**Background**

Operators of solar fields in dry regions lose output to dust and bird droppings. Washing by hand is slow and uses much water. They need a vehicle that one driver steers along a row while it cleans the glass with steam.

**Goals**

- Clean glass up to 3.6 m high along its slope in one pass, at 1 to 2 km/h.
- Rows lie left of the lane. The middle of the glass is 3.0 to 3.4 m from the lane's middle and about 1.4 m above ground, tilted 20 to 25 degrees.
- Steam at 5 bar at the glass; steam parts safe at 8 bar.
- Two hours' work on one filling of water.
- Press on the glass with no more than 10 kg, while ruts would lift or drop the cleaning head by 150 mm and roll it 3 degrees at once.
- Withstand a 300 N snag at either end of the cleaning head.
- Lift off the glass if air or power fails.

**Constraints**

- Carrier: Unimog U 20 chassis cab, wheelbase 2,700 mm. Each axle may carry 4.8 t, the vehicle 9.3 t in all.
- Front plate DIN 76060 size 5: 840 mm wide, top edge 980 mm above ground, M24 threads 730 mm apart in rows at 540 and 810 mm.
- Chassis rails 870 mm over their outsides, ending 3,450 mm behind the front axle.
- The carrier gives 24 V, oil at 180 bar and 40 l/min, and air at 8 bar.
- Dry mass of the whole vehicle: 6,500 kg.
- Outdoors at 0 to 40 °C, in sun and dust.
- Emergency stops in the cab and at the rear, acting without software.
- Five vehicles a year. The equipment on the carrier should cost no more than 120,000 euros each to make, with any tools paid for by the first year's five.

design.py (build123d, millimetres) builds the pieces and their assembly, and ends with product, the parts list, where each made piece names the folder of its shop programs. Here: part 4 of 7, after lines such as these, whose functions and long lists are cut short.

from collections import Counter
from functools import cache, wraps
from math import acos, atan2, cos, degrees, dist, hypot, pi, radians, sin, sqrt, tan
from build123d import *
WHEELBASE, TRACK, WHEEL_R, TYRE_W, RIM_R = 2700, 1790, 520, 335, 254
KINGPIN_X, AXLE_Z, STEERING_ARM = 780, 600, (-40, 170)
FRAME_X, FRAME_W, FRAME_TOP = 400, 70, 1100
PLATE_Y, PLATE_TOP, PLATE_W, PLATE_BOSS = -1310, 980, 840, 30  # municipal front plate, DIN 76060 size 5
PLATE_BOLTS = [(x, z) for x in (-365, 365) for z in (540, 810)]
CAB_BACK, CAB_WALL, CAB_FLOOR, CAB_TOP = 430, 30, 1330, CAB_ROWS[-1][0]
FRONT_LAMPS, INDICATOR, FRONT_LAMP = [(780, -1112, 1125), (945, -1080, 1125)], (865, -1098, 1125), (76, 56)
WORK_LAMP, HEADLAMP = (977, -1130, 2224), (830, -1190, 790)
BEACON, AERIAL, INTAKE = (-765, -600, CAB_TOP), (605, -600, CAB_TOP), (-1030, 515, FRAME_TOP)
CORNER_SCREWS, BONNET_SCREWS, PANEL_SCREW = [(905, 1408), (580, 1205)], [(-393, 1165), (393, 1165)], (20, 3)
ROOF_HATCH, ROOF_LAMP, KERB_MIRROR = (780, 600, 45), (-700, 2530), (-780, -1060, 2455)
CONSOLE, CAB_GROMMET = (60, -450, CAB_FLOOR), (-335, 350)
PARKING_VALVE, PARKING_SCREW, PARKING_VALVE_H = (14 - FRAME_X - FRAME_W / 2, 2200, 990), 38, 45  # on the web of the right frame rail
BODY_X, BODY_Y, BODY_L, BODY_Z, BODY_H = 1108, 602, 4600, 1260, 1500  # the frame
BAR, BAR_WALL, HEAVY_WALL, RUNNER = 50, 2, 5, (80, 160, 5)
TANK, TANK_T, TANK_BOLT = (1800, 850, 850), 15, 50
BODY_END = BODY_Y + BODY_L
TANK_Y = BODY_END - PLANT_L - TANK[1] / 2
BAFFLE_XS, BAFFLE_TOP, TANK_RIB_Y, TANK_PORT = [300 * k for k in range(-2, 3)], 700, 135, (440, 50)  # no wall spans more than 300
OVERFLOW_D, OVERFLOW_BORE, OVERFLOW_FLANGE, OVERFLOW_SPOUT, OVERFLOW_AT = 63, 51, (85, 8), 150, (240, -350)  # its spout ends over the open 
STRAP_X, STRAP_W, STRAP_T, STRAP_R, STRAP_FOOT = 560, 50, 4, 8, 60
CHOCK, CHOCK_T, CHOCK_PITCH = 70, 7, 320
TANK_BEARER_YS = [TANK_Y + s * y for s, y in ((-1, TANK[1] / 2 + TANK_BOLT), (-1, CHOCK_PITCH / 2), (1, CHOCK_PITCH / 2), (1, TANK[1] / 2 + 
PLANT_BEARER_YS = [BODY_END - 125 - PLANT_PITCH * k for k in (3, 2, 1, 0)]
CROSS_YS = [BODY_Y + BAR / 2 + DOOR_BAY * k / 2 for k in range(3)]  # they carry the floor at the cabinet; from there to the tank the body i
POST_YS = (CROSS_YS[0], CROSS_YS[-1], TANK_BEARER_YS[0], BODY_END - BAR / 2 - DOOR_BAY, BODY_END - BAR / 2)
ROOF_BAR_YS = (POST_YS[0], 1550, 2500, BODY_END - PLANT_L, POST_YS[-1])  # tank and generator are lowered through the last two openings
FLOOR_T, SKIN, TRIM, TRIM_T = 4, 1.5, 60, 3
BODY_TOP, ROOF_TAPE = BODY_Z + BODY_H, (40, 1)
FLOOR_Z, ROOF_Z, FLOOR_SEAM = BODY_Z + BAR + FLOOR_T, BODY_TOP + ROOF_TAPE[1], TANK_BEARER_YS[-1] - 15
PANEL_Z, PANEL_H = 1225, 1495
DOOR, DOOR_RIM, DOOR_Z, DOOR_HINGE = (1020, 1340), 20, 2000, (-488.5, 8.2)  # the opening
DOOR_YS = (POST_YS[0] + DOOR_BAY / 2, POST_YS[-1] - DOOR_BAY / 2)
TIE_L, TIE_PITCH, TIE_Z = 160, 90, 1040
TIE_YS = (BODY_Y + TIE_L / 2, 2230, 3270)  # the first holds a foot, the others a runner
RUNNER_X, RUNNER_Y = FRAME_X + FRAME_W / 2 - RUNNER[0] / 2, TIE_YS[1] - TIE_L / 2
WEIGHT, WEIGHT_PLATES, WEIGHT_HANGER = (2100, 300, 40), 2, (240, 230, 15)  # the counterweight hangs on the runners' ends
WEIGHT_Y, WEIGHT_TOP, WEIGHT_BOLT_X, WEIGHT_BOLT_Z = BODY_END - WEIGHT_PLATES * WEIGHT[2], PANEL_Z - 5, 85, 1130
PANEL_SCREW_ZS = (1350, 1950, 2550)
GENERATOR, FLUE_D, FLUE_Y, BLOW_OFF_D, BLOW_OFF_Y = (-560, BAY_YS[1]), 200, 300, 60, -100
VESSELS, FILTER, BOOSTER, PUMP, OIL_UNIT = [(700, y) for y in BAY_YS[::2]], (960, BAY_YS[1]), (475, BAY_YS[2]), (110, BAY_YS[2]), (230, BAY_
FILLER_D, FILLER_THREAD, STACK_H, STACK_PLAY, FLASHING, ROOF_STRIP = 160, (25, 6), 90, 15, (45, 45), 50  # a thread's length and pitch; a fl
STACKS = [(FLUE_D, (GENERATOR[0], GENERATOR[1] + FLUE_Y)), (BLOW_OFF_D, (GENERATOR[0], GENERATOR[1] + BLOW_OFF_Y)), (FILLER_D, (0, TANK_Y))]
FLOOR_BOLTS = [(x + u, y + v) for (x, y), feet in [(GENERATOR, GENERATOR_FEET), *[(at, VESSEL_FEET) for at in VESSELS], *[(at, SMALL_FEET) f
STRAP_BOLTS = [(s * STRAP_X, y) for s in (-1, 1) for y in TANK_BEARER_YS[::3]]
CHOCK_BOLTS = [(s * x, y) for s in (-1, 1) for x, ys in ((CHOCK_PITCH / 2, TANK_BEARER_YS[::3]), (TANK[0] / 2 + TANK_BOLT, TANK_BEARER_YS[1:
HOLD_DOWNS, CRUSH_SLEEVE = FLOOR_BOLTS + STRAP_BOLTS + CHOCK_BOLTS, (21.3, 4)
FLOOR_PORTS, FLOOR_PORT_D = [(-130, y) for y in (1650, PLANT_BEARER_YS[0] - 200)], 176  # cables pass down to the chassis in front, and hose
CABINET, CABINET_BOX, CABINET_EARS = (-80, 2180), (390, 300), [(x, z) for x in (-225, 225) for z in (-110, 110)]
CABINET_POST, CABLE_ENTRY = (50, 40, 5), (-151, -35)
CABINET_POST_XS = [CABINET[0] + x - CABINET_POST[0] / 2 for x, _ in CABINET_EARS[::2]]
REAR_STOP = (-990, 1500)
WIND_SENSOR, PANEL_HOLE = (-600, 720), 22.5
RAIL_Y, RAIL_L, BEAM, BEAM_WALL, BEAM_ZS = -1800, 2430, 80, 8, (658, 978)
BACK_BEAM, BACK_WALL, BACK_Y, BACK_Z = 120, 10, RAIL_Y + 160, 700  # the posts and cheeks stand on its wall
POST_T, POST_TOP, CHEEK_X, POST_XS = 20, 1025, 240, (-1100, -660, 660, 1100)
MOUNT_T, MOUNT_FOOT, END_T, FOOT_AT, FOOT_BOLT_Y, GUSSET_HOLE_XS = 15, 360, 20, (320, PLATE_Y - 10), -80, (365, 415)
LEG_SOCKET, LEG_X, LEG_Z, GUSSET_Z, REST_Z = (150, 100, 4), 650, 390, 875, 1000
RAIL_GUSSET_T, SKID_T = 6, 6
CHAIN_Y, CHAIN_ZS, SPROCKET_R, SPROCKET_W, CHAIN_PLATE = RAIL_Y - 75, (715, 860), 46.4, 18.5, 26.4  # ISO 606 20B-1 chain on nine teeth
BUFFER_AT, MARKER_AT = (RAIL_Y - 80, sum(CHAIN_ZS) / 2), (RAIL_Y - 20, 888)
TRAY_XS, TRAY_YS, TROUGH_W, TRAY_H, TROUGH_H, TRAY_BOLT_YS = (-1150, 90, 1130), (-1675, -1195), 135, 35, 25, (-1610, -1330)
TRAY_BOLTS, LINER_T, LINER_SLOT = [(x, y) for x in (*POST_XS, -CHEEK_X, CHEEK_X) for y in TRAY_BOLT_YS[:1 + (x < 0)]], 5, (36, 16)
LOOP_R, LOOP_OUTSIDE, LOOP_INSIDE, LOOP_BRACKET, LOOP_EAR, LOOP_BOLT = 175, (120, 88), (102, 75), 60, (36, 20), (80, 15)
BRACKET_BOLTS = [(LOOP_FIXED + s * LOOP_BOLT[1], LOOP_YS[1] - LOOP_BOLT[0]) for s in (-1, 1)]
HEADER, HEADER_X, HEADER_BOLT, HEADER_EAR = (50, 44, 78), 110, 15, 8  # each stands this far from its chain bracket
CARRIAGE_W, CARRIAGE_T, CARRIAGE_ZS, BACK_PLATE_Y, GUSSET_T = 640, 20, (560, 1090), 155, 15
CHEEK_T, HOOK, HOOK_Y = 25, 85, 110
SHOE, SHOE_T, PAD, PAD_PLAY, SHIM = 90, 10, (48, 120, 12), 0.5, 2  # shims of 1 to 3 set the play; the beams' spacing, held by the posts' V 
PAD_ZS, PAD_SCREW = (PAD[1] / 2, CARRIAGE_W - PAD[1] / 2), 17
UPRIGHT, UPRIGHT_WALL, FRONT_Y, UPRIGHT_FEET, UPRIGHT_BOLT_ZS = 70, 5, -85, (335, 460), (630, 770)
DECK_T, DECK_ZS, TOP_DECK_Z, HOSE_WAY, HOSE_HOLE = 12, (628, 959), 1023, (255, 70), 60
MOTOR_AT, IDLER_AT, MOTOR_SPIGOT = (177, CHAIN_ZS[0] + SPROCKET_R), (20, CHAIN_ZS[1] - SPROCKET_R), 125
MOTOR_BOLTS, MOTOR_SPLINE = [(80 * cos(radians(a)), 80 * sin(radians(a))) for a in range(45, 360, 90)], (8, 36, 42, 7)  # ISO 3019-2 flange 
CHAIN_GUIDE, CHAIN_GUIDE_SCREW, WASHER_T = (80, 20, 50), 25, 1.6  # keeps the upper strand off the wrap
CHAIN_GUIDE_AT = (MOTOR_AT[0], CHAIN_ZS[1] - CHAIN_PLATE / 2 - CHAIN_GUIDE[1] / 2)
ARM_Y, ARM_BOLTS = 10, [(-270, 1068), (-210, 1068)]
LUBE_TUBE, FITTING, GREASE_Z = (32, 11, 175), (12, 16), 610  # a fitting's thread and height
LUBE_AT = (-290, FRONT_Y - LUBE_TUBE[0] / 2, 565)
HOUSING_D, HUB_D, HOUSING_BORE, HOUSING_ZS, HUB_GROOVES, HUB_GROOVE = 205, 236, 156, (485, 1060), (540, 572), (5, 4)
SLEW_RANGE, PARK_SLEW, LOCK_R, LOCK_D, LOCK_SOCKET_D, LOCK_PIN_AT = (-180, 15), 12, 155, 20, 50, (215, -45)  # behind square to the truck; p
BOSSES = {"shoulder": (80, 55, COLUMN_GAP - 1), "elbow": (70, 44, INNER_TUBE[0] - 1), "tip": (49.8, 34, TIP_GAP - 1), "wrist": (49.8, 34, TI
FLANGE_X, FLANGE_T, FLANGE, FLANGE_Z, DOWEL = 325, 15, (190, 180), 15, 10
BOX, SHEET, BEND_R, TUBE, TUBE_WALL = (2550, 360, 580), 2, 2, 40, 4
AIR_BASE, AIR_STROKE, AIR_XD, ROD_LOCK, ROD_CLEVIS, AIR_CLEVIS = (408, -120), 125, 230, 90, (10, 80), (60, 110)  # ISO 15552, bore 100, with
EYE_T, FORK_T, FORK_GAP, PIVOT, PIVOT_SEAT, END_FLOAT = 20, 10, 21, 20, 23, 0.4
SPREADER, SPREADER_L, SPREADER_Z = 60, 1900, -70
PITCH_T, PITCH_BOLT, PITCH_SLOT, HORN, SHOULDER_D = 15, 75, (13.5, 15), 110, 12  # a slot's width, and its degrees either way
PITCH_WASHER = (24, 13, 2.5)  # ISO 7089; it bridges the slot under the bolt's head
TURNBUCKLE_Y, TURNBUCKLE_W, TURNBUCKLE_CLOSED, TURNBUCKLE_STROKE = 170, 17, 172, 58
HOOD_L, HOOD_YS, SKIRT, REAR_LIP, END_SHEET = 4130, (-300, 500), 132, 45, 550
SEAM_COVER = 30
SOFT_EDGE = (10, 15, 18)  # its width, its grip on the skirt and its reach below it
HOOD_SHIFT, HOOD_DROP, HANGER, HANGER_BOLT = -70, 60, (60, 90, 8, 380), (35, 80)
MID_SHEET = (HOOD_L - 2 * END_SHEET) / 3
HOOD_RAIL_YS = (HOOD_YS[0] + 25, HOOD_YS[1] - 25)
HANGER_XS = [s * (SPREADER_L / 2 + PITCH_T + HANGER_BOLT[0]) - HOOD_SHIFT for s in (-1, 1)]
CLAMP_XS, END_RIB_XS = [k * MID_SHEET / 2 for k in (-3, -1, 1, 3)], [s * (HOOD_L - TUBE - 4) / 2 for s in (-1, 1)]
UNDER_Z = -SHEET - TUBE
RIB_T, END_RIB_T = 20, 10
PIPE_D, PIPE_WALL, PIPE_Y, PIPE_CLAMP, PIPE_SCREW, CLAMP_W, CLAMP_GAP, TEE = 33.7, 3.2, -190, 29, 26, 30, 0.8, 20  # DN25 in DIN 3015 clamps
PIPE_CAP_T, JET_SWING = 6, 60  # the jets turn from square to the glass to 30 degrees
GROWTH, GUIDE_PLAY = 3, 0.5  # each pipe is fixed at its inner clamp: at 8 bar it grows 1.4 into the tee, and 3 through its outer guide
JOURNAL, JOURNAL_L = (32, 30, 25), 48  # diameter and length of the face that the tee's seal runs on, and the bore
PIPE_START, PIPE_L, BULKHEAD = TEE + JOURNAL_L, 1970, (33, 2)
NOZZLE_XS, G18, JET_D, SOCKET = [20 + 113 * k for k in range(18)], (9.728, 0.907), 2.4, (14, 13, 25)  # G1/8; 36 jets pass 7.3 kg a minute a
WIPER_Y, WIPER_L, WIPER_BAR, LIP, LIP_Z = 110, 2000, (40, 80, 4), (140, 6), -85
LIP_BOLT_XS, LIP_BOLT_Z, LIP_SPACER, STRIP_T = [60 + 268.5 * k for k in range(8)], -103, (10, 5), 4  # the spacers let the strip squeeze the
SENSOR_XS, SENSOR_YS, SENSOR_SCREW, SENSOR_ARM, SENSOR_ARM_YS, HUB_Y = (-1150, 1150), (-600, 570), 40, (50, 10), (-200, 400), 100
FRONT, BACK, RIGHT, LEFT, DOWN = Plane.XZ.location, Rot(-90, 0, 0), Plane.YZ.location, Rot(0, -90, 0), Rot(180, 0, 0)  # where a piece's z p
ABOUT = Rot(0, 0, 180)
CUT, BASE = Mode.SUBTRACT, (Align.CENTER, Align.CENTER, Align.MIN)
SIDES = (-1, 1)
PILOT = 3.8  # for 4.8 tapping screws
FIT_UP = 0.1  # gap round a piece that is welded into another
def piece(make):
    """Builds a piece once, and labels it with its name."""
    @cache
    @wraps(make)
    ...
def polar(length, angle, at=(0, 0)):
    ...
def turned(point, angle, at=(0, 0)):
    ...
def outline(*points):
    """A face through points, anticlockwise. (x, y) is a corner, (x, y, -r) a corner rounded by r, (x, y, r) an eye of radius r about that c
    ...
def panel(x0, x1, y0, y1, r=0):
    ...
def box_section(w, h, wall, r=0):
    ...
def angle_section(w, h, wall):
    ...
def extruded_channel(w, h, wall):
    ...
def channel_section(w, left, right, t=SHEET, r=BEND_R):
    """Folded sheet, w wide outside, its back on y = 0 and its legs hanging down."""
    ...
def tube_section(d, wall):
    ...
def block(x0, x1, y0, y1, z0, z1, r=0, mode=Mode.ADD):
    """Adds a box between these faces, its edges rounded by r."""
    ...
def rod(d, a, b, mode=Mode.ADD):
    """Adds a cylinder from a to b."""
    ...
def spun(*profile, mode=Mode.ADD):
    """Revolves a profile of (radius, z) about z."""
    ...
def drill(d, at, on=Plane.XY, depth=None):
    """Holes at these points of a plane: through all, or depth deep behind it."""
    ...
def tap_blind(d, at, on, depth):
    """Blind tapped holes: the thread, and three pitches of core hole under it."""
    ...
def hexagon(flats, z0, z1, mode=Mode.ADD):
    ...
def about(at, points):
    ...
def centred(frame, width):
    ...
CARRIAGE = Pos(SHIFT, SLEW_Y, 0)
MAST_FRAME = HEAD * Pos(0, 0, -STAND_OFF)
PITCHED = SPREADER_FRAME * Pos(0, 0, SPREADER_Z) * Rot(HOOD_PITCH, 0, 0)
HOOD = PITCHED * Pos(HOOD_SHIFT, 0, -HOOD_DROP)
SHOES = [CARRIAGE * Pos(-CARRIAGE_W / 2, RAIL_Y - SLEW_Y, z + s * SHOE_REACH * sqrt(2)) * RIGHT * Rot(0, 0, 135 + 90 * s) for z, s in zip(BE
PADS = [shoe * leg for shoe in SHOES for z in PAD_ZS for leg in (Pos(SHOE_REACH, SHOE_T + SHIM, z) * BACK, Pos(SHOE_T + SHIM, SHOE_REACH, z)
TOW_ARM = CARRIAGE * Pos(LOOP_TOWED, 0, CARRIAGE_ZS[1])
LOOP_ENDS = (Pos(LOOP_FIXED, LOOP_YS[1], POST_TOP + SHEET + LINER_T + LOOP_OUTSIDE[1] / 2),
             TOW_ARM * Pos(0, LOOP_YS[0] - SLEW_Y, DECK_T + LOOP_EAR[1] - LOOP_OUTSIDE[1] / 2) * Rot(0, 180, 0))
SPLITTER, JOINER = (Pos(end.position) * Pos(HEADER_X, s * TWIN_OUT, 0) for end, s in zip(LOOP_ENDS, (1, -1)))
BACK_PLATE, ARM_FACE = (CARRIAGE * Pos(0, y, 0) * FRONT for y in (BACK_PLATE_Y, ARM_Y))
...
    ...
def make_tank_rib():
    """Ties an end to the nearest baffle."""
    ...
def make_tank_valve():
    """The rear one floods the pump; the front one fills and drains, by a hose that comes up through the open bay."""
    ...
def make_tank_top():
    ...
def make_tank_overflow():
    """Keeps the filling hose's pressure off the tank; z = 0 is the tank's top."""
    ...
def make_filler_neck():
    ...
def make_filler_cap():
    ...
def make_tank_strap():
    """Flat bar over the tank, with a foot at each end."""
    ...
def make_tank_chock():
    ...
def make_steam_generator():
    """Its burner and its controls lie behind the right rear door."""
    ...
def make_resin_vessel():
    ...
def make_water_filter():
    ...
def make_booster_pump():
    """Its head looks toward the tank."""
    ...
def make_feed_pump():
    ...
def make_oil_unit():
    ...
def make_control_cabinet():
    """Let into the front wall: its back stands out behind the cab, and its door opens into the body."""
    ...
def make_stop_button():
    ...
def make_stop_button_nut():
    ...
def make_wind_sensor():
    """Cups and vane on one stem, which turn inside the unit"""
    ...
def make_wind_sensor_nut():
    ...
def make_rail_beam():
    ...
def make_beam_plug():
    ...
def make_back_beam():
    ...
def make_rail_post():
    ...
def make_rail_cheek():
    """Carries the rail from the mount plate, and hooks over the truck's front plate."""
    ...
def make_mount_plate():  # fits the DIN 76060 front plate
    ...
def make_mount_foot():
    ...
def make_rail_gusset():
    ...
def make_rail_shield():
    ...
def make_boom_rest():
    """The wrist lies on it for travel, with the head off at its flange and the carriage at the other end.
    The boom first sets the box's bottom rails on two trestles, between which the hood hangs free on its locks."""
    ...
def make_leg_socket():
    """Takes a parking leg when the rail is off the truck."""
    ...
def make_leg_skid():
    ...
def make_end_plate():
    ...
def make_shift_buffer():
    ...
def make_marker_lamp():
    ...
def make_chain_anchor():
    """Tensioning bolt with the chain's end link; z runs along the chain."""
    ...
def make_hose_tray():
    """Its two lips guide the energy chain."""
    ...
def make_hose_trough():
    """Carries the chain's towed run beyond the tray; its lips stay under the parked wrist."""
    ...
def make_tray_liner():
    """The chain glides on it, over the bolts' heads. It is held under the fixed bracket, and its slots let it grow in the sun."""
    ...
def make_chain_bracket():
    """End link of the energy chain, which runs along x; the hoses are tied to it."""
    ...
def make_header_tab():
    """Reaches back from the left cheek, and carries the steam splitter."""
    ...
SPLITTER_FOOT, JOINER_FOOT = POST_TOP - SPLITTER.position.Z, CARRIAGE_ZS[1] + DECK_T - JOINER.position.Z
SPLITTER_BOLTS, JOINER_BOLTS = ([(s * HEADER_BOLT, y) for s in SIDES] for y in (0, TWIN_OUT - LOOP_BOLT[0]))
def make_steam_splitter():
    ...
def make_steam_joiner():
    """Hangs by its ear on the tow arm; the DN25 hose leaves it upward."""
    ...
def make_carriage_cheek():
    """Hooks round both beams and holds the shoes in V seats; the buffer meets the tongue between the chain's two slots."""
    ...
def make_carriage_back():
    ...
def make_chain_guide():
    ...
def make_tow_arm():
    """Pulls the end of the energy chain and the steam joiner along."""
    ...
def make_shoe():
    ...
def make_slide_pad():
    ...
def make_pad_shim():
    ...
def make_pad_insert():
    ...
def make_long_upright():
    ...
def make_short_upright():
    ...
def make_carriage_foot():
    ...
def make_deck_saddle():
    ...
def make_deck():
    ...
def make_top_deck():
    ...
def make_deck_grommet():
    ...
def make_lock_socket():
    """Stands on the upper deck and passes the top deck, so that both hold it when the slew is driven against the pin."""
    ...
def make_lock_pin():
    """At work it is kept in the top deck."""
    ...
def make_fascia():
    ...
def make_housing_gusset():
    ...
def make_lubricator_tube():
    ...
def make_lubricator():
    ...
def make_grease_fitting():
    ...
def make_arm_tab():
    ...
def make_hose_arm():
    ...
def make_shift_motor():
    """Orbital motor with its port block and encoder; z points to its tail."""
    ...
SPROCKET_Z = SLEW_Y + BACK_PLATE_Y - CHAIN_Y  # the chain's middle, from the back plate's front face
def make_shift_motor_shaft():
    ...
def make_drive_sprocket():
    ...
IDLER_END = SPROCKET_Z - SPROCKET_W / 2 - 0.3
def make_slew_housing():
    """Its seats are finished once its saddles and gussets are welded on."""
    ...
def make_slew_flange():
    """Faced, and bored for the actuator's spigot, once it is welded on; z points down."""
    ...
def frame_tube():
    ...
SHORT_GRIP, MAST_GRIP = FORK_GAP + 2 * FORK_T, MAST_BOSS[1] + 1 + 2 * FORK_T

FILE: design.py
@piece
def make_spreader_stub():
    """Carries a fork of the mast's pin."""
    with BuildPart() as part:
        extrude(box_section(SPREADER, SPREADER, TUBE_WALL), MAST_GRIP / 2 + 4.5 - SPREADER / 2)
    return part.part


def spreader_eye(t, bore, half):
    foot = SPREADER_Z + SPREADER / 2
    with BuildPart() as part:
        extrude(outline((-half, foot), (half, foot), (0, 0, 25)), t)
        drill(bore, [(0, 0)])
    return part.part


@piece
def make_spreader_lug():
    return spreader_eye(EYE_T, PIVOT_SEAT, 48)


@piece
def make_spreader_fork():
    return spreader_eye(FORK_T, PIVOT, SPREADER / 2 - 2)


@piece
def make_pitch_plate():
    """The hood turns on a screw in its middle. The turnbuckle on the horn sets it level along the row for the slew that is used, and the bolts in the slots clamp it."""
    width, swing = PITCH_SLOT
    with BuildPart() as part:
        with BuildSketch():
            add(outline((-PITCH_BOLT, 0, 38), (PITCH_BOLT, 0, 38), (28, 38, -15), (*HORN_AT, 16), (-28, 38, -15)))
            for start in (-swing, 180 - swing):
                SlotArc(Edge.make_three_point_arc(*[polar(PITCH_BOLT, start + k * swing) for k in range(3)]), width, mode=CUT)
        extrude(amount=PITCH_T)
        drill(10, [(0, 0), HORN_AT])
    return part.part


def turnbuckle_eye(reach):
    with BuildPart() as part:
        rod(26, (0, 0, 0.1), (0, 0, TURNBUCKLE_W - 0.1))
        rod(10, (0, 0, TURNBUCKLE_W / 2), (reach, 0, TURNBUCKLE_W / 2))
        drill(SHOULDER_D, [(0, 0)])
    return part.part


@piece
def make_turnbuckle_body():
    """With the upper eye; along x."""
    with BuildPart() as part:
        add(turnbuckle_eye(40))
        extrude(Plane.YZ.offset(30) * Pos(0, TURNBUCKLE_W / 2) * outline(*[polar(9, 60 * k) for k in range(6)]), 120)
        rod(10.1, (50, 0, TURNBUCKLE_W / 2), (150, 0, TURNBUCKLE_W / 2), CUT)
    return part.part


@piece
def make_turnbuckle_eye():
    return turnbuckle_eye(50 - TURNBUCKLE_CLOSED)


@piece
def make_horn_spacer():
    return sleeve(20, SHOULDER_D + 0.2, HANGER[2])


# ---------------------------------------------------------------- hood
SHEET_SPANS = [(x - length / 2 + 0.5, length - 1) for x, length in (((END_SHEET - HOOD_L) / 2, END_SHEET), (-MID_SHEET, MID_SHEET), (0, MID_SHEET), (MID_SHEET, MID_SHEET), ((HOOD_L - END_SHEET) / 2, END_SHEET))]
SHEET_SCREWS = [[(x + along, y) for along in (80, length - 80) for y in HOOD_RAIL_YS] for x, length in SHEET_SPANS]
HANGER_BOLTS = [(x, s * HANGER_BOLT[1]) for x in HANGER_XS for s in SIDES]
SENSOR_ARM_SCREWS, HOOD_MID = [(x, y) for x in SENSOR_XS for y in SENSOR_ARM_YS], sum(HOOD_YS) / 2


def hood_sheet(k):
    """Top, front skirt and rear lip in one; z runs along the hood."""
    start, length = SHEET_SPANS[k]
    with BuildPart() as part:
        extrude(channel_section(HOOD_YS[1] - HOOD_YS[0], SKIRT, REAR_LIP), length)
        for d, points in ((5.5, SHEET_SCREWS[k]), (11, HANGER_BOLTS), (BULKHEAD[0] + 3, [(0, PIPE_Y)]), (9, SENSOR_ARM_SCREWS)):
            if here := [(y - HOOD_MID, x - start) for x, y in points if start < x < start + length]:
                drill(d, here, Plane.XZ)
    return part.part


@piece
def make_hood_end_sheet():
    return hood_sheet(0)


@piece
def make_hood_lower_sheet():
    return hood_sheet(1)


@piece
def make_hood_middle_sheet():
    return hood_sheet(2)


@piece
def make_hood_upper_sheet():
    return hood_sheet(3)


@piece
def make_seam_cover():
    return trim(SEAM_COVER)


@piece
def make_hood_rail():
    with BuildPart() as part:
        extrude(frame_tube(), END_RIB_XS[1] + TUBE / 2, both=True)
        drill(PILOT, [(0, x) for screws in SHEET_SCREWS for x, _ in screws[::2]], Plane.XZ.offset(TUBE_WALL - TUBE / 2), TUBE_WALL)
    return part.part


def hood_rib(section, d=0, ys=(), thread=0):
    """z runs toward the front, from the hood's y = 0; holes from below, through or tapped this deep."""
    places, underside = [(0, -y) for y in ys], Plane.XZ.offset(TUBE / 2)
    with BuildPart() as part:
        extrude(Plane.XY.offset(TUBE / 2 - HOOD_RAIL_YS[1]) * section, HOOD_RAIL_YS[1] - HOOD_RAIL_YS[0] - TUBE)
        if thread:
            tap_blind(d, places, underside, thread)
        elif d:
            drill(d, places, underside, TUBE)
    return part.part


@piece
def make_pipe_rib():
    return hood_rib(panel(-RIB_T / 2, RIB_T / 2, -TUBE / 2, TUBE / 2), 6, [PIPE_Y + s * PIPE_SCREW for s in SIDES], 15)


@piece
def make_hanger_rib():
    """A channel that is fitted open side down, so that the hanger's nuts bear on its back."""
    return hood_rib(extruded_channel(TUBE, TUBE, TUBE_WALL), 11, [s * HANGER_BOLT[1] for s in SIDES])


@piece
def make_sensor_rib():
    """Fitted with its holes up, for the screws of a sensor arm."""
    return hood_rib(panel(-RIB_T / 2, RIB_T / 2, -TUBE / 2, TUBE / 2), 8, SENSOR_ARM_YS, 16)


@piece
def make_end_rib():
    return hood_rib(panel(-END_RIB_T / 2, END_RIB_T / 2, -TUBE / 2, TUBE / 2))


@piece
def make_sensor_arm():
    w, t = SENSOR_ARM
    with BuildPart() as part:
        extrude(panel(-w / 2, w / 2, SENSOR_YS[0] - 55, SENSOR_YS[1] + 55, 10), t)
        drill(9, [(0, y) for y in SENSOR_ARM_YS])
        drill(5, [(0, y + s * SENSOR_SCREW) for y in (*SENSOR_YS, HUB_Y) for s in SIDES])
    return part.part


@piece
def make_sensor_hub():
    with BuildPart() as part:
        block(-22, 22, -50, 50, 0, 4)
        block(-22, 22, -32, 32, 2, 28, 3)
        drill(5.5, [(0, s * SENSOR_SCREW) for s in SIDES])
    return part.part


@piece
def make_contact_edge():
    """Soft switching edge on the skirt: a touch lifts the hood."""
    w, grip, reach = SOFT_EDGE
    with BuildPart() as part:
        with BuildSketch(Plane.YZ):
            add(outline((-w / 2, grip, -2), (0, w / 2 - reach, w / 2), (w / 2, grip, -2)))
            add(panel(-SHEET / 2, SHEET / 2, 0, grip), mode=CUT)
        extrude(amount=HOOD_L / 2, both=True)
    return part.part


@piece
def make_hood_hanger():
    w, h, wall, length = HANGER
    with BuildPart() as part:
        extrude(angle_section(w, h, wall), length / 2, both=True)
        drill(11, [(HANGER_BOLT[0], s * HANGER_BOLT[1]) for s in SIDES], Plane.XZ)
        drill(13, [(HOOD_DROP, s * PITCH_BOLT) for s in SIDES], Plane.YZ)
        drill(SHOULDER_D, [(HOOD_DROP, 0), (HOOD_DROP, TURNBUCKLE_Y)], Plane.YZ)
    return part.part


LIP_BOLTS = [x + start for start in (-WIPER_L, 0) for x in LIP_BOLT_XS]


@piece
def make_wiper_bar():
    with BuildPart() as part:
        extrude(angle_section(*WIPER_BAR), WIPER_L, both=True)
        drill(6.6, [(UNDER_Z - LIP_BOLT_Z, -x) for x in LIP_BOLTS], Plane.YZ)
    return part.part


@piece
def make_wiper_lip():
    with BuildPart() as part:
        extrude(panel(0, WIPER_L, LIP_Z - LIP[0], LIP_Z), LIP[1])
        drill(LIP_SPACER[0] - 0.4, [(x, LIP_BOLT_Z) for x in LIP_BOLT_XS])
    return part.part


@piece
def make_lip_strip():
    with BuildPart() as part:
        extrude(panel(1, WIPER_L - 1, LIP_BOLT_Z - 18, LIP_BOLT_Z + 18), STRIP_T)
        drill(6.6, [(x, LIP_BOLT_Z) for x in LIP_BOLT_XS])
    return part.part


@piece
def make_lip_spacer():
    return sleeve(LIP_SPACER[0], 6.4, LIP_SPACER[1])


@piece
def make_steam_pipe():
    """With its clamp eased it turns in the tee, and so sets the jets' angle."""
    with BuildPart() as part:
        extrude(tube_section(PIPE_D, PIPE_WALL), PIPE_L)
        drill(SOCKET[0], [(0, x) for x in NOZZLE_XS], Plane.XZ.offset(PIPE_D), PIPE_D)
    return part.part


def journal_profile():
    d, length, _ = JOURNAL
    return [(d / 2 - 0.8, 0), (d / 2, 3), (d / 2, length), (PIPE_D / 2, length), (PIPE_D / 2, JOURNAL_L)]


@piece
def make_pipe_journal():
    """Welded to the pipe, and turned smooth for the tee's seal, with a lead-in."""
    with BuildPart() as part:
        spun((JOURNAL[2] / 2, 0), *journal_profile(), (JOURNAL[2] / 2, JOURNAL_L))
    return part.part


@piece
def make_pipe_cap():
    """Closes the pipe; its two flats meet the end rib at the ends of the jets' swing, and its tail is the lever."""
    r, ear = PIPE_CLAMP, 30
    with BuildPart() as part:
        extrude(outline((0, 0, r), (-ear, r), *[(*turned(at, -JET_SWING / 2), -5) for at in ((-9, -55), (9, -55))], turned((ear, r), -JET_SWING)), PIPE_CAP_T)
    return part.part


@piece
def make_pipe_collar():
    """One on each side of the inner clamp: they take the steam's thrust, and keep the pipe's place while the clamp is eased."""
    return sleeve(46, PIPE_D + 2 * FIT_UP, PIPE_CAP_T)


@piece
def make_steam_tee():
    """Bulkhead tee with a DN25 hose tail and two sealed sockets, in which the pipes turn and slide."""
    shoulder, mouth = PIPE_CLAMP + TUBE, TEE + JOURNAL[1] - GROWTH - 1
    with BuildPart() as part:
        rod(44, (-mouth, 0, 0), (mouth, 0, 0))
        rod(BULKHEAD[0], (0, 0, 0), (0, 0, shoulder + 20))
        hexagon(46, shoulder - 10, shoulder)
        rod(25, (0, 0, 0), (0, 0, 130))
        rod(JOURNAL[2], (-TEE, 0, 0), (TEE, 0, 0), CUT)
        for s in SIDES:
            rod(JOURNAL[0] + 0.06, (s * (TEE - GROWTH), 0, 0), (s * mouth, 0, 0), CUT)
        rod(20, (0, 0, 0), (0, 0, 130), CUT)
    return part.part


@piece
def make_tee_nut():
    with BuildPart() as part:
        hexagon(46, 0, 12)
        Hole(BULKHEAD[0] / 2)
    return part.part


@piece
def make_nozzle_socket():
    return sleeve(SOCKET[0], G18[0], SOCKET[2] - SOCKET[1])


@piece
def make_nozzle():
    with BuildPart() as part:
        hexagon(13, 0, 9)
        spun((0, -10), (G18[0] / 2, -10), (G18[0] / 2, 0), (5, 9), (5, 16), (0, 16))
        Hole(JET_D / 2)
    return part.part


def clamp_half(bore, gap):
    with BuildPart() as part:
        block(-CLAMP_W / 2, CLAMP_W / 2, -35, 35, gap / 2, PIPE_CLAMP)
        rod(bore, (-20, 0, 0), (20, 0, 0), CUT)
        drill(6.6, [(0, s * PIPE_SCREW) for s in SIDES])
    return part.part


@piece
def make_pipe_clamp():
    """One half; the two stand apart, so that their screws squeeze the pipe."""
    return clamp_half(PIPE_D, CLAMP_GAP)


@piece
def make_pipe_guide():
    """One half; the two close on each other, so that the pipe slides."""
    return clamp_half(PIPE_D + GUIDE_PLAY, 0)


@piece
def make_gap_sensor():
    with BuildPart() as part:
        block(-18, 18, -50, 50, 0, 4)
        block(-18, 18, -28, 28, 2, 45, 3)
        rod(30, (0, 0, 40), (0, 0, 70))
        drill(5.5, [(0, s * SENSOR_SCREW) for s in SIDES])
    return part.part


@piece
def make_pad_screw():
    return hex_bolt(8, 20)


@piece
def make_flange_dowel():
    with BuildPart() as part:
        spun((0, 0), (DOWEL / 2 - 1, 0), (DOWEL / 2, 1), (DOWEL / 2, 29), (DOWEL / 2 - 1, 30), (0, 30))
    return part.part


# ---------------------------------------------------------------- screws and nuts, by their place
@piece
def make_tie_bolt():
    return hex_bolt(12, 20)


@piece
def make_floor_bolt():
    return hex_bolt(12, 80)


@piece
def make_cabinet_bolt():
    return hex_bolt(8, 20)


@piece
def make_mount_bolt():
    return hex_bolt(24, 40)


@piece
def make_end_bolt():
    return hex_bolt(16, 40)


@piece
def make_foot_bolt():
    return hex_bolt(16, 40)


@piece
def make_upright_bolt():
    return hex_bolt(8, 16)


@piece
def make_marker_bolt():
    return hex_bolt(8, 30)


@piece
def make_tray_bolt():
    """A button head, which lies under the liner's face."""
    with BuildPart() as part:
        spun((0, -16), (4, -16), (4, 0), (7, 0), (7, 0.8), (5.5, 3, -6), (2.8, 4.4), (0, 4.4))
        hexagon(5, 2, 5, CUT)
    return part.part


@piece
def make_bracket_bolt():
    return hex_bolt(8, 40)


@piece
def make_header_bolt():
    return hex_bolt(8, 25)


@piece
def make_weight_bolt():
    return hex_bolt(20, 130)


@piece
def make_parking_screw():
    return cap_screw(8, 55)


@piece
def make_arm_bolt():
    return hex_bolt(10, 16)


@piece
def make_motor_screw():
    return cap_screw(12, 40)


@piece
def make_sprocket_screw():
    return cap_screw(8, 20)


@piece
def make_brake_screw():
    return cap_screw(8, 65)


@piece
def make_guide_screw():
    return cap_screw(8, 65)


@piece
def make_guide_washer():
    return sleeve(16, 8.4, WASHER_T)


@piece
def make_slew_screw():
    return cap_screw(16, 35)


@piece
def make_bank_screw():
    return cap_screw(8, 20)


@piece
def make_keeper_bolt():
    return hex_bolt(8, 16)


@piece
def make_clamp_bolt():
    return cap_screw(6, 100)


@piece
def make_throttle_screw():
    return cap_screw(6, 80)


@piece
def make_node_screw():
    return cap_screw(6, 12)


@piece
def make_board_screw():
    return cap_screw(3, 8)


@piece
def make_lid_screw():
    return cap_screw(5, 16)


@piece
def make_flange_screw():
    return cap_screw(12, 30)


@piece
def make_seat_screw():
    return cap_screw(16, 35)


@piece
def make_valve_screw():
    return cap_screw(8, 80)


@piece
def make_union_screw():
    return cap_screw(6, 100)


@piece
def make_reservoir_screw():
    return cap_screw(8, 25)


@piece
def make_swivel_screw():
    return cap_screw(12, 30)


@piece
def make_rail_screw():
    return cap_screw(8, 30)


@piece
def make_block_screw():
    return cap_screw(10, 25)


@piece
def make_mast_screw():
    return cap_screw(8, 25)


@piece
def make_pitch_bolt():
    return hex_bolt(12, 45)


@piece
def make_pitch_washer():
    return sleeve(*PITCH_WASHER)


@piece
def make_pitch_pivot():
    return shoulder_screw(10)


@piece
def make_turnbuckle_screw():
    return shoulder_screw(HANGER[2] + TURNBUCKLE_W)


@piece
def make_sensor_arm_screw():
    return cap_screw(8, 25)


@piece
def make_hanger_bolt():
    return hex_bolt(10, 30)


@piece
def make_pipe_screw():
    return cap_screw(6, 70)


@piece
def make_lip_bolt():
    return hex_bolt(6, 20)


@piece
def make_sensor_screw():
    return cap_screw(5, 12)

@piece
def make_floor_nut():
    return nut(12, 14.4)


@piece
def make_weight_nut():
    return nut(20, 24)


@piece
def make_cabinet_nut():
    return nut(8, 9.2)


@piece
def make_clip_nut():
    return nut(8, 9.2)


@piece
def make_anchor_nut():
    return nut(20, 18)


@piece
def make_pitch_nut():
    return nut(12, 14.4)


@piece
def make_hanger_nut():
    return nut(10, 11.4)


@piece
def make_turnbuckle_nut():
    return nut(10, 11.4)


@piece
def make_lip_nut():
    return nut(6, 7)


@piece
def make_service_screw():
    return cap_screw(5, 10)


@piece
def make_box_screw():
    return tapping_screw()


@piece
def make_hood_screw():
    return tapping_screw()


# ---------------------------------------------------------------- assembly
if __name__ == "__main__":
    bar_x, skin_x = BODY_X - BAR / 2, BODY_X + SKIN + TRIM_T
    trim_ys, trim_z = (BODY_Y - SKIN - TRIM_T, BODY_END + SKIN + TRIM_T), ROOF_Z + SKIN + TRIM_T
    ties = [Pos(s * (FRAME_X + FRAME_W / 2), y, TIE_Z) * Rot(0, 0, 90 - 90 * s) * RIGHT for s in SIDES for y in TIE_YS]
    weight_bolts = [Pos(s * RUNNER_X + k * WEIGHT_BOLT_X, 0, WEIGHT_BOLT_Z) for s in SIDES for k in SIDES]
    tank = Pos(0, TANK_Y, FLOOR_Z)
    flue, blow_off, filler = (Pos(*at, ROOF_Z + SKIN) for _, at in STACKS)
    doors = [Pos(s * (BODY_X + SKIN), y, DOOR_Z) * RIGHT * Rot(90 - 90 * s, 0, 0) for s in SIDES for y in DOOR_YS]
    front_wall, rear_wall = Pos(0, BODY_Y, 0) * FRONT, Pos(0, BODY_END + SKIN, 0) * FRONT
    rail_ends = [(s * RAIL_L / 2, RIGHT * Rot(0, 90 + 90 * s, 0), RIGHT * Rot(0, 90 - 90 * s, 0)) for s in SIDES]  # x, looking inward, looking outward
    shaft_ends = [BACK_PLATE * Pos(*at, z) * DOWN for at, z in ((MOTOR_AT, SPROCKET_Z - SPROCKET_W / 2), (IDLER_AT, IDLER_END))]
    flips, chain_guide = (Rot(0, 180, 0), Pos()), BACK_PLATE * Pos(*CHAIN_GUIDE_AT, -CARRIAGE_T) * DOWN
    pivots = [*[(place, SHORT_GRIP) for place in SHORT_PIVOTS], *[(place, AIR_CLEVIS[1]) for place in AIR_PIVOTS], (MAST_FRAME, MAST_GRIP)]
    hangers = [PITCHED * turn * Pos(HANGER_X, 0, -HOOD_DROP) * FRONT for turn in (ABOUT, Pos())]
    sensors = [*[HOOD * Pos(x, y, 0) * DOWN for x in SENSOR_XS for y in SENSOR_YS], HOOD * Pos(SENSOR_XS[0], HUB_Y, SENSOR_ARM[1])]
    pitch_bolts = [PITCHED * turn * Pos(SPREADER_L / 2, s * PITCH_BOLT, 0) for turn in (ABOUT, Pos()) for s in SIDES]

    def bushes(frame, name, length):
        return [frame * face * Pos(0, 0, BOSSES[name][2] / 2 - 1 - length) for face in (FRONT, BACK)]

    assembly = Compound(children=[
        # carrier
        Pos() * make_chassis(),  # Chassis-1
        Pos() * make_engine(),  # Engine-1
        Pos() * make_front_axle(),  # Front axle-1
        Pos(0, WHEELBASE, 0) * make_rear_axle(),  # Rear axle-1
        *[Pos(s * KINGPIN_X, 0, 0) * Rot(0, 0, 90 - 90 * s) * make_steering_hub() for s in SIDES],  # Steering hub
        Pos(0, STEERING_ARM[1], 0) * make_track_rod(),  # Track rod-1
        *[place * make_wheel_rim() for place in WHEELS],  # Wheel rim
        *[place * make_tyre() for place in WHEELS],  # Tyre
        Pos() * make_cab(),  # Cab-1
        Pos() * make_cab_interior(),  # Cab interior-1
        Pos() * make_cab_lining(),  # Cab lining-1
        Pos() * make_windscreen(),  # Windscreen-1
        Pos() * make_windscreen_seal(),  # Windscreen seal-1
        Pos() * make_rear_window(),  # Rear window-1
        Pos() * make_rear_window_seal(),  # Rear window seal-1
        Pos() * make_left_window(),  # Left window-1
        Pos() * make_right_window(),  # Right window-1
        Pos() * make_left_door(),  # Left door-1
        Pos() * make_right_door(),  # Right door-1
        Pos() * make_cowl(),  # Cowl-1
        Pos() * make_bonnet(),  # Bonnet-1
        Pos() * make_left_corner(),  # Left corner-1
        Pos() * make_right_corner(),  # Right corner-1
        *[place * make_panel_screw() for place in screw_seats(BONNET_SCREWS + [(s * x, z) for s in SIDES for x, z in CORNER_SCREWS])],  # Panel screw
        Pos() * make_left_lamp_cluster(),  # Left lamp cluster-1
        Pos() * make_right_lamp_cluster(),  # Right lamp cluster-1
        *[Pos(s * x, y, z) * make_front_lamp() for s in SIDES for x, y, z in FRONT_LAMPS],  # Front lamp
        *[Pos(s * INDICATOR[0], *INDICATOR[1:]) * make_indicator() for s in SIDES],  # Indicator
        Pos() * make_left_mirror(),  # Left mirror-1
        Pos() * make_right_mirror(),  # Right mirror-1
        *[Pos(s * WORK_LAMP[0], *WORK_LAMP[1:]) * FRONT * make_work_lamp() for s in SIDES],  # Work lamp
        *[Pos(s * (WORK_LAMP[0] + 112), WORK_LAMP[1] + 25, WORK_LAMP[2] - 10) * FRONT * make_side_marker() for s in SIDES],  # Side marker
        Pos(*BEACON) * make_beacon(),  # Beacon-1
        Pos(0, -200, CAB_TOP) * make_roof_hatch(),  # Roof hatch-1
        *[on_cab((s * BODY_X, *ROOF_LAMP), (-s, 0, 0)) * make_roof_lamp() for s in SIDES],  # Roof lamp
        Pos() * make_kerb_mirror(),  # Kerb mirror-1
        Pos(*AERIAL) * make_roof_aerial(),  # Roof aerial-1
        Pos(*INTAKE) * make_air_intake(),  # Air intake-1
        Pos() * make_bumper(),  # Bumper-1
        *[Pos(s * HEADLAMP[0], *HEADLAMP[1:]) * make_headlamp() for s in SIDES],  # Headlamp
        Pos(*CONSOLE) * make_console(),  # Console-1
        Pos(*PARKING_VALVE) * RIGHT * make_parking_valve(),  # Parking valve-1
        *[Pos(*PARKING_VALVE) * RIGHT * Pos(s * PARKING_SCREW, 0, PARKING_VALVE_H) * make_parking_screw() for s in SIDES],  # Parking screw
        # rear body
        *[Pos(s * RUNNER_X, RUNNER_Y, BODY_Z - RUNNER[1] / 2) * BACK * make_runner() for s in SIDES],  # Runner
        *[Pos(s * RUNNER_X, BODY_Y, BODY_Z - RUNNER[1] / 2) * BACK * make_body_foot() for s in SIDES],  # Body foot
        *[Pos(s * RUNNER_X, WEIGHT_Y, 0) * FRONT * make_weight_hanger() for s in SIDES],  # Weight hanger
        *[Pos(0, WEIGHT_Y + (k + 1) * WEIGHT[2], 0) * FRONT * make_tail_weight() for k in range(WEIGHT_PLATES)],  # Tail weight
        *[place * Pos(0, BODY_END, 0) * BACK * make_weight_bolt() for place in weight_bolts],  # Weight bolt
        *[place * Pos(0, WEIGHT_Y - WEIGHT_HANGER[2], 0) * FRONT * make_weight_nut() for place in weight_bolts],  # Weight nut
        *[place * make_tie_plate() for place in ties],  # Tie plate
        *[place * Pos(s * TIE_PITCH / 2, 0, 8) * make_tie_bolt() for place in ties for s in SIDES],  # Tie bolt
        *[Pos(s * bar_x, BODY_END, z) * FRONT * make_long_bar() for z in (BODY_Z + BAR / 2, BODY_TOP - BAR / 2) for s in SIDES],  # Long bar
        *[Pos(BAR - BODY_X, y, z) * RIGHT * make_cross_bar() for z, ys in ((BODY_Z + BAR / 2, CROSS_YS), (BODY_TOP - BAR / 2, ROOF_BAR_YS)) for y in ys],  # Cross bar
        *[Pos(BAR - BODY_X, y, BODY_Z + BAR / 2) * RIGHT * make_plant_bearer() for y in PLANT_BEARER_YS],  # Plant bearer
        *[Pos(BAR - BODY_X, y, BODY_Z + BAR / 2) * RIGHT * make_tank_bearer() for y in TANK_BEARER_YS],  # Tank bearer
        *[Pos(*at, BODY_Z) * make_crush_sleeve() for at in HOLD_DOWNS],  # Crush sleeve
        *[Pos(s * bar_x, y, BODY_Z + BAR) * make_body_post() for y in POST_YS[:-1] for s in SIDES],  # Body post
        *[Pos(s * bar_x, POST_YS[-1], BODY_Z + BAR) * ABOUT * make_rear_post() for s in SIDES],  # Rear post
        *[Pos(x, BODY_Y, BODY_Z + BAR) * make_cabinet_post() for x in CABINET_POST_XS],  # Cabinet post
        Pos(0, 0, BODY_Z + BAR) * make_front_floor(),  # Front floor-1
        Pos(0, 0, BODY_Z + BAR) * make_middle_floor(),  # Middle floor-1
        *[Pos(*at, FLOOR_Z) * make_floor_grommet() for at in FLOOR_PORTS],  # Floor grommet
        Pos(0, 0, BODY_Z + BAR) * make_rear_floor(),  # Rear floor-1
        *[Pos(x, 0, 0) * RIGHT * make_side_panel() for x in (-BODY_X - SKIN, BODY_X)],  # Side panel
        *[Pos(x, 0, 0) * RIGHT * make_tail_panel() for x in (-BODY_X - SKIN, BODY_X)],  # Tail panel
        *[place * make_door_frame() for place in doors],  # Door frame
        *[place * make_door_leaf() for place in doors],  # Door leaf
        front_wall * make_front_panel(),  # Front panel-1
        rear_wall * make_service_panel(),  # Service panel-1
        *[rear_wall * Pos(s * bar_x, z) * DOWN * make_service_screw() for s in SIDES for z in PANEL_SCREW_ZS],  # Service screw
        Pos(0, 0, BODY_TOP) * make_roof_tape(),  # Roof tape-1
        Pos(0, 0, ROOF_Z) * make_front_roof(),  # Front roof-1
        Pos(0, 0, ROOF_Z) * make_bay_roof(),  # Bay roof-1
        Pos(0, 0, ROOF_Z) * make_middle_roof(),  # Middle roof-1
        Pos(0, 0, ROOF_Z) * make_rear_roof(),  # Rear roof-1
        *[Pos(0, y, ROOF_Z + SKIN) * make_roof_strip() for y in ROOF_BAR_YS[1:-1]],  # Roof strip
        flue * make_flue_flashing(),  # Flue flashing-1
        blow_off * make_vent_flashing(),  # Vent flashing-1
        filler * make_neck_flashing(),  # Neck flashing-1
        flue * Pos(0, 0, STACK_H - SKIN) * make_flue_cowl(),  # Flue cowl-1
        blow_off * Pos(0, 0, STACK_H - SKIN) * make_vent_bend(),  # Vent bend-1
        filler * Pos(0, 0, STACK_H - SKIN) * make_filler_cap(),  # Filler cap-1
        *[Pos(s * skin_x, trim_ys[1] - TRIM, trim_z) * FRONT * Rot(0, 0, 225 - 45 * s) * make_side_trim() for s in SIDES],  # Side trim
        *[Pos(-skin_x, y, trim_z) * RIGHT * Rot(0, 0, 225 - 45 * s) * make_end_trim() for y, s in zip(trim_ys, SIDES)],  # End trim
        *[Pos(s * skin_x, trim_ys[0], PANEL_Z) * Rot(0, 0, 45 + 45 * s) * make_corner_trim() for s in SIDES],  # Corner trim
        tank * make_tank_floor(),  # Tank floor-1
        *[tank * Pos(0, y, 0) * FRONT * make_tank_wall() for y in (TANK_T - TANK[1] / 2, TANK[1] / 2)],  # Tank wall
        *[tank * Pos(x, 0, 0) * RIGHT * make_tank_end() for x in (-TANK[0] / 2, TANK[0] / 2 - TANK_T)],  # Tank end
        *[tank * Pos(x - TANK_T / 2, 0, 0) * RIGHT * make_tank_baffle() for x in BAFFLE_XS],  # Tank baffle
        *[centred(tank * turn * Pos(0, s * TANK_RIB_Y, 0), TANK_T) * make_tank_rib() for turn in (ABOUT, Pos()) for s in SIDES],  # Tank rib
        *[tank * Pos(TANK_PORT[0], s * TANK[1] / 2, TANK_PORT[1]) * turn * FRONT * make_tank_valve() for s, turn in zip(SIDES, (Pos(), ABOUT))],  # Tank valve
        tank * Pos(0, 0, TANK[2] - TANK_T) * make_tank_top(),  # Tank top-1
        tank * Pos(*OVERFLOW_AT, TANK[2]) * make_tank_overflow(),  # Tank overflow-1
        tank * Pos(0, 0, TANK[2]) * make_filler_neck(),  # Filler neck-1
        *[tank * Pos(s * STRAP_X, 0, 0) * RIGHT * make_tank_strap() for s in SIDES],  # Tank strap
        *[tank * Rot(0, 0, 90 * k) * Pos(TANK[k % 2] / 2, 0, 0) * FRONT * make_tank_chock() for k in range(4)],  # Tank chock
        Pos(*GENERATOR, FLOOR_Z) * make_steam_generator(),  # Steam generator-1
        *[Pos(*at, FLOOR_Z) * make_resin_vessel() for at in VESSELS],  # Resin vessel
        Pos(*FILTER, FLOOR_Z) * make_water_filter(),  # Water filter-1
        Pos(*BOOSTER, FLOOR_Z) * ABOUT * make_booster_pump(),  # Booster pump-1
        Pos(*PUMP, FLOOR_Z) * make_feed_pump(),  # Feed pump-1
        Pos(*OIL_UNIT, FLOOR_Z) * make_oil_unit(),  # Oil unit-1
        *[Pos(*at, FLOOR_Z + foot) * make_floor_bolt() for foot, bolts in ((8, FLOOR_BOLTS), (STRAP_T, STRAP_BOLTS), (CHOCK_T, CHOCK_BOLTS)) for at in bolts],  # Floor bolt
        *[Pos(*at, BODY_Z) * DOWN * make_floor_nut() for at in HOLD_DOWNS],  # Floor nut
        front_wall * Pos(*CABINET, SKIN) * make_control_cabinet(),  # Control cabinet-1
        *[front_wall * Pos(*at, SKIN + 3) * make_cabinet_bolt() for at in about(CABINET, CABINET_EARS)],  # Cabinet bolt
        *[front_wall * Pos(*at, -CABINET_POST[2]) * DOWN * make_cabinet_nut() for at in about(CABINET, CABINET_EARS)],  # Cabinet nut
        rear_wall * Pos(*REAR_STOP) * DOWN * make_stop_button(),  # Stop button-1
        rear_wall * Pos(*REAR_STOP, SKIN) * make_stop_button_nut(),  # Stop button nut-1
        Pos(*WIND_SENSOR, ROOF_Z + SKIN) * make_wind_sensor(),  # Wind sensor-1
        Pos(*WIND_SENSOR, ROOF_Z) * DOWN * make_wind_sensor_nut(),  # Wind sensor nut-1
        # mount and rail
        Pos(0, PLATE_Y, 0) * FRONT * make_mount_plate(),  # Mount plate-1
        *[Pos(s * FOOT_AT[0], FOOT_AT[1], MOUNT_FOOT - MOUNT_T) * make_mount_foot() for s in SIDES],  # Mount foot
        *[Pos(s * FOOT_AT[0], FOOT_AT[1] + FOOT_BOLT_Y, MOUNT_FOOT) * make_foot_bolt() for s in SIDES],  # Foot bolt
        *[Pos(x, PLATE_Y - MOUNT_T, z) * FRONT * make_mount_bolt() for x, z in PLATE_BOLTS],  # Mount bolt
        *[Pos(s * CHEEK_X - POST_T / 2, 0, 0) * RIGHT * make_rail_cheek() for s in SIDES],  # Rail cheek
        *[Pos(x - POST_T / 2, 0, 0) * RIGHT * make_rail_post() for x in POST_XS],  # Rail post
        Pos(POST_XS[0] - POST_T / 2 - 15, BACK_Y, BACK_Z) * RIGHT * make_back_beam(),  # Back beam-1
        *[Pos(-RAIL_L / 2, RAIL_Y, z) * RIGHT * Rot(0, 0, 45) * make_rail_beam() for z in BEAM_ZS],  # Rail beam
        *[Pos(x, RAIL_Y, z) * inward * Rot(0, 0, 45) * make_beam_plug() for x, inward, _ in rail_ends for z in BEAM_ZS],  # Beam plug
        *[Pos(0, 0, GUSSET_Z) * flip * Pos(0, 0, -RAIL_GUSSET_T / 2) * make_rail_gusset() for flip in flips],  # Rail gusset
        Pos(0, BACK_Y - 30, 0) * FRONT * make_rail_shield(),  # Rail shield-1
        Pos(0, BACK_Y - BACK_BEAM / 2 + POST_T, REST_Z) * FRONT * make_boom_rest(),  # Boom rest-1
        *[Pos(s * LEG_X, BACK_Y, LEG_Z) * make_leg_socket() for s in SIDES],  # Leg socket
        *[Pos(s * LEG_X, BACK_Y, LEG_Z - SKID_T / 2) * flip * Pos(0, 0, -SKID_T / 2) * make_leg_skid() for s, flip in zip(SIDES, flips)],  # Leg skid
        *[Pos(x, 0, 0) * RIGHT * make_end_plate() for x in (-RAIL_L / 2 - END_T, RAIL_L / 2)],  # End plate
        *[Pos(x, RAIL_Y, z) * outward * Pos(0, 0, END_T) * make_end_bolt() for x, _, outward in rail_ends for z in BEAM_ZS],  # End bolt
        *[Pos(x, *BUFFER_AT) * inward * make_shift_buffer() for x, inward, _ in rail_ends],  # Shift buffer
        *[Pos(x, *MARKER_AT) * inward * make_marker_lamp() for x, inward, _ in rail_ends],  # Marker lamp
        *[Pos(x, *MARKER_AT) * outward * Pos(0, 0, END_T) * make_marker_bolt() for x, _, outward in rail_ends],  # Marker bolt
        *[Pos(x, CHAIN_Y, z) * inward * make_chain_anchor() for (x, inward, _), z in zip(rail_ends, CHAIN_ZS)],  # Chain anchor
        *[Pos(x, CHAIN_Y, z) * face * make_anchor_nut() for (x, inward, outward), z in zip(rail_ends, CHAIN_ZS) for face in (inward, outward * Pos(0, 0, END_T))],  # Anchor nut
        Pos(TRAY_XS[0], sum(TRAY_YS) / 2, POST_TOP) * RIGHT * ABOUT * make_hose_tray(),  # Hose tray-1
        Pos(TRAY_XS[1], TRAY_YS[0] + TROUGH_W / 2, POST_TOP) * RIGHT * ABOUT * make_hose_trough(),  # Hose trough-1
        *[Pos(*at, POST_TOP + SHEET) * make_tray_bolt() for at in TRAY_BOLTS],  # Tray bolt
        Pos(0, 0, POST_TOP + SHEET) * make_tray_liner(),  # Tray liner-1
        *[place * make_chain_bracket() for place in LOOP_ENDS],  # Chain bracket
        *[place * Pos(s * LOOP_BOLT[1], -LOOP_BOLT[0], -LOOP_OUTSIDE[1] / 2) * face * make_bracket_bolt() for place, face in zip(LOOP_ENDS, (Pos(0, 0, LOOP_EAR[1]), DOWN)) for s in SIDES],  # Bracket bolt
        *[Pos(*at, POST_TOP) * DOWN * make_clip_nut() for at in BRACKET_BOLTS],  # Clip nut
        Pos(0, 0, POST_TOP - DECK_T) * make_header_tab(),  # Header tab-1
        SPLITTER * make_steam_splitter(),  # Steam splitter-1
        JOINER * make_steam_joiner(),  # Steam joiner-1
        *[SPLITTER * Pos(*at, SPLITTER_FOOT - DECK_T) * DOWN * make_header_bolt() for at in SPLITTER_BOLTS],  # Header bolt
        *[JOINER * Pos(*at, JOINER_FOOT + HEADER_EAR) * make_header_bolt() for at in JOINER_BOLTS],  # Header bolt
        # carriage
        BACK_PLATE * Pos(0, 0, -CARRIAGE_T) * make_carriage_back(),  # Carriage back-1
        *[CARRIAGE * Pos(x, 0, 0) * RIGHT * make_carriage_cheek() for x in (-CARRIAGE_W / 2, CARRIAGE_W / 2 - CHEEK_T)],  # Carriage cheek

        *[place * make_shoe() for place in SHOES],  # Shoe
        *[place * make_slide_pad() for place in PADS],  # Slide pad
        *[place * Pos(0, s * PAD_SCREW) * DOWN * make_pad_insert() for place in PADS for s in SIDES],  # Pad insert
        *[place * Pos(0, 0, -SHIM) * make_pad_shim() for place in PADS],  # Pad shim
        *[place * Pos(0, s * PAD_SCREW, -SHIM - SHOE_T) * DOWN * make_pad_screw() for place in PADS for s in SIDES],  # Pad screw
        CARRIAGE * Pos((UPRIGHT - CARRIAGE_W) / 2, FRONT_Y + UPRIGHT / 2, UPRIGHT_FEET[0]) * make_long_upright(),  # Long upright-1
        CARRIAGE * Pos((CARRIAGE_W - UPRIGHT) / 2, FRONT_Y + UPRIGHT / 2, UPRIGHT_FEET[1]) * make_short_upright(),  # Short upright-1
        *[CARRIAGE * Pos(s * (CARRIAGE_W - UPRIGHT) / 2, FRONT_Y, z) * FRONT * make_upright_bolt() for s in SIDES for z in UPRIGHT_BOLT_ZS],  # Upright bolt
        CARRIAGE * Pos(0, 0, UPRIGHT_FEET[0] - DECK_T) * make_carriage_foot(),  # Carriage foot-1
        *[CARRIAGE * Pos(0, 0, z + DECK_T / 2) * flip * Pos(0, 0, -DECK_T / 2) * make_deck() for z in DECK_ZS for flip in flips],  # Deck
        *[CARRIAGE * Pos(0, 0, z) * make_deck_saddle() for z in DECK_ZS],  # Deck saddle
        CARRIAGE * Pos(0, 0, TOP_DECK_Z) * make_top_deck(),  # Top deck-1
        *[CARRIAGE * Pos(s * HOSE_WAY[0], HOSE_WAY[1], TOP_DECK_Z + DECK_T) * make_deck_grommet() for s in SIDES],  # Deck grommet
        CARRIAGE * Pos(*polar(LOCK_R, PARK_SLEW), DECK_ZS[1] + DECK_T) * make_lock_socket(),  # Lock socket-1
        CARRIAGE * Pos(*LOCK_PIN_AT, TOP_DECK_Z + DECK_T) * make_lock_pin(),  # Lock pin-1
        TOW_ARM * make_tow_arm(),  # Tow arm-1
        *[CARRIAGE * Pos(0, FRONT_Y + 7, 0) * turn * Pos(0, 5, 0) * FRONT * make_fascia() for turn in (ABOUT, Pos())],  # Fascia
        *[centred(CARRIAGE * turn * Pos(HOUSING_D / 2, 0, DECK_ZS[0] + DECK_T), GUSSET_T) * make_housing_gusset() for turn in (ABOUT, Pos())],  # Housing gusset
        CARRIAGE * make_slew_housing(),  # Slew housing-1
        CARRIAGE * Pos(0, 0, HOUSING_ZS[0]) * DOWN * make_slew_flange(),  # Slew flange-1
        CARRIAGE * Pos(*LUBE_AT) * RIGHT * make_lubricator_tube(),  # Lubricator tube-1
        CARRIAGE * Pos(*LUBE_AT) * LEFT * make_lubricator(),  # Lubricator-1
        *[CARRIAGE * place * make_grease_fitting() for place in (Pos(*LUBE_AT) * RIGHT * Pos(0, 0, LUBE_TUBE[2]), Pos(-HUB_D / 2, 0, GREASE_Z) * LEFT)],  # Grease fitting
        ARM_FACE * Pos(0, 0, -DECK_T) * make_arm_tab(),  # Arm tab-1
        ARM_FACE * make_hose_arm(),  # Hose arm-1
        *[ARM_FACE * Pos(*at, 6) * make_arm_bolt() for at in ARM_BOLTS],  # Arm bolt
        BACK_PLATE * Pos(*MOTOR_AT) * make_shift_motor(),  # Shift motor-1
        BACK_PLATE * Pos(*MOTOR_AT) * make_shift_motor_shaft(),  # Shift motor shaft-1
        *[BACK_PLATE * Pos(*at, 20) * make_motor_screw() for at in about(MOTOR_AT, MOTOR_BOLTS)],  # Motor screw
        chain_guide * make_chain_guide(),  # Chain guide-1
        *[chain_guide * Pos(s * CHAIN_GUIDE_SCREW, 0, CHAIN_GUIDE[2]) * make_guide_washer() for s in SIDES],  # Guide washer
        *[chain_guide * Pos(s * CHAIN_GUIDE_SCREW, 0, CHAIN_GUIDE[2] + WASHER_T) * make_guide_screw() for s in SIDES],  # Guide screw
        BACK_PLATE * Pos(*MOTOR_AT) * make_drive_sprocket(),  # Drive sprocket-1
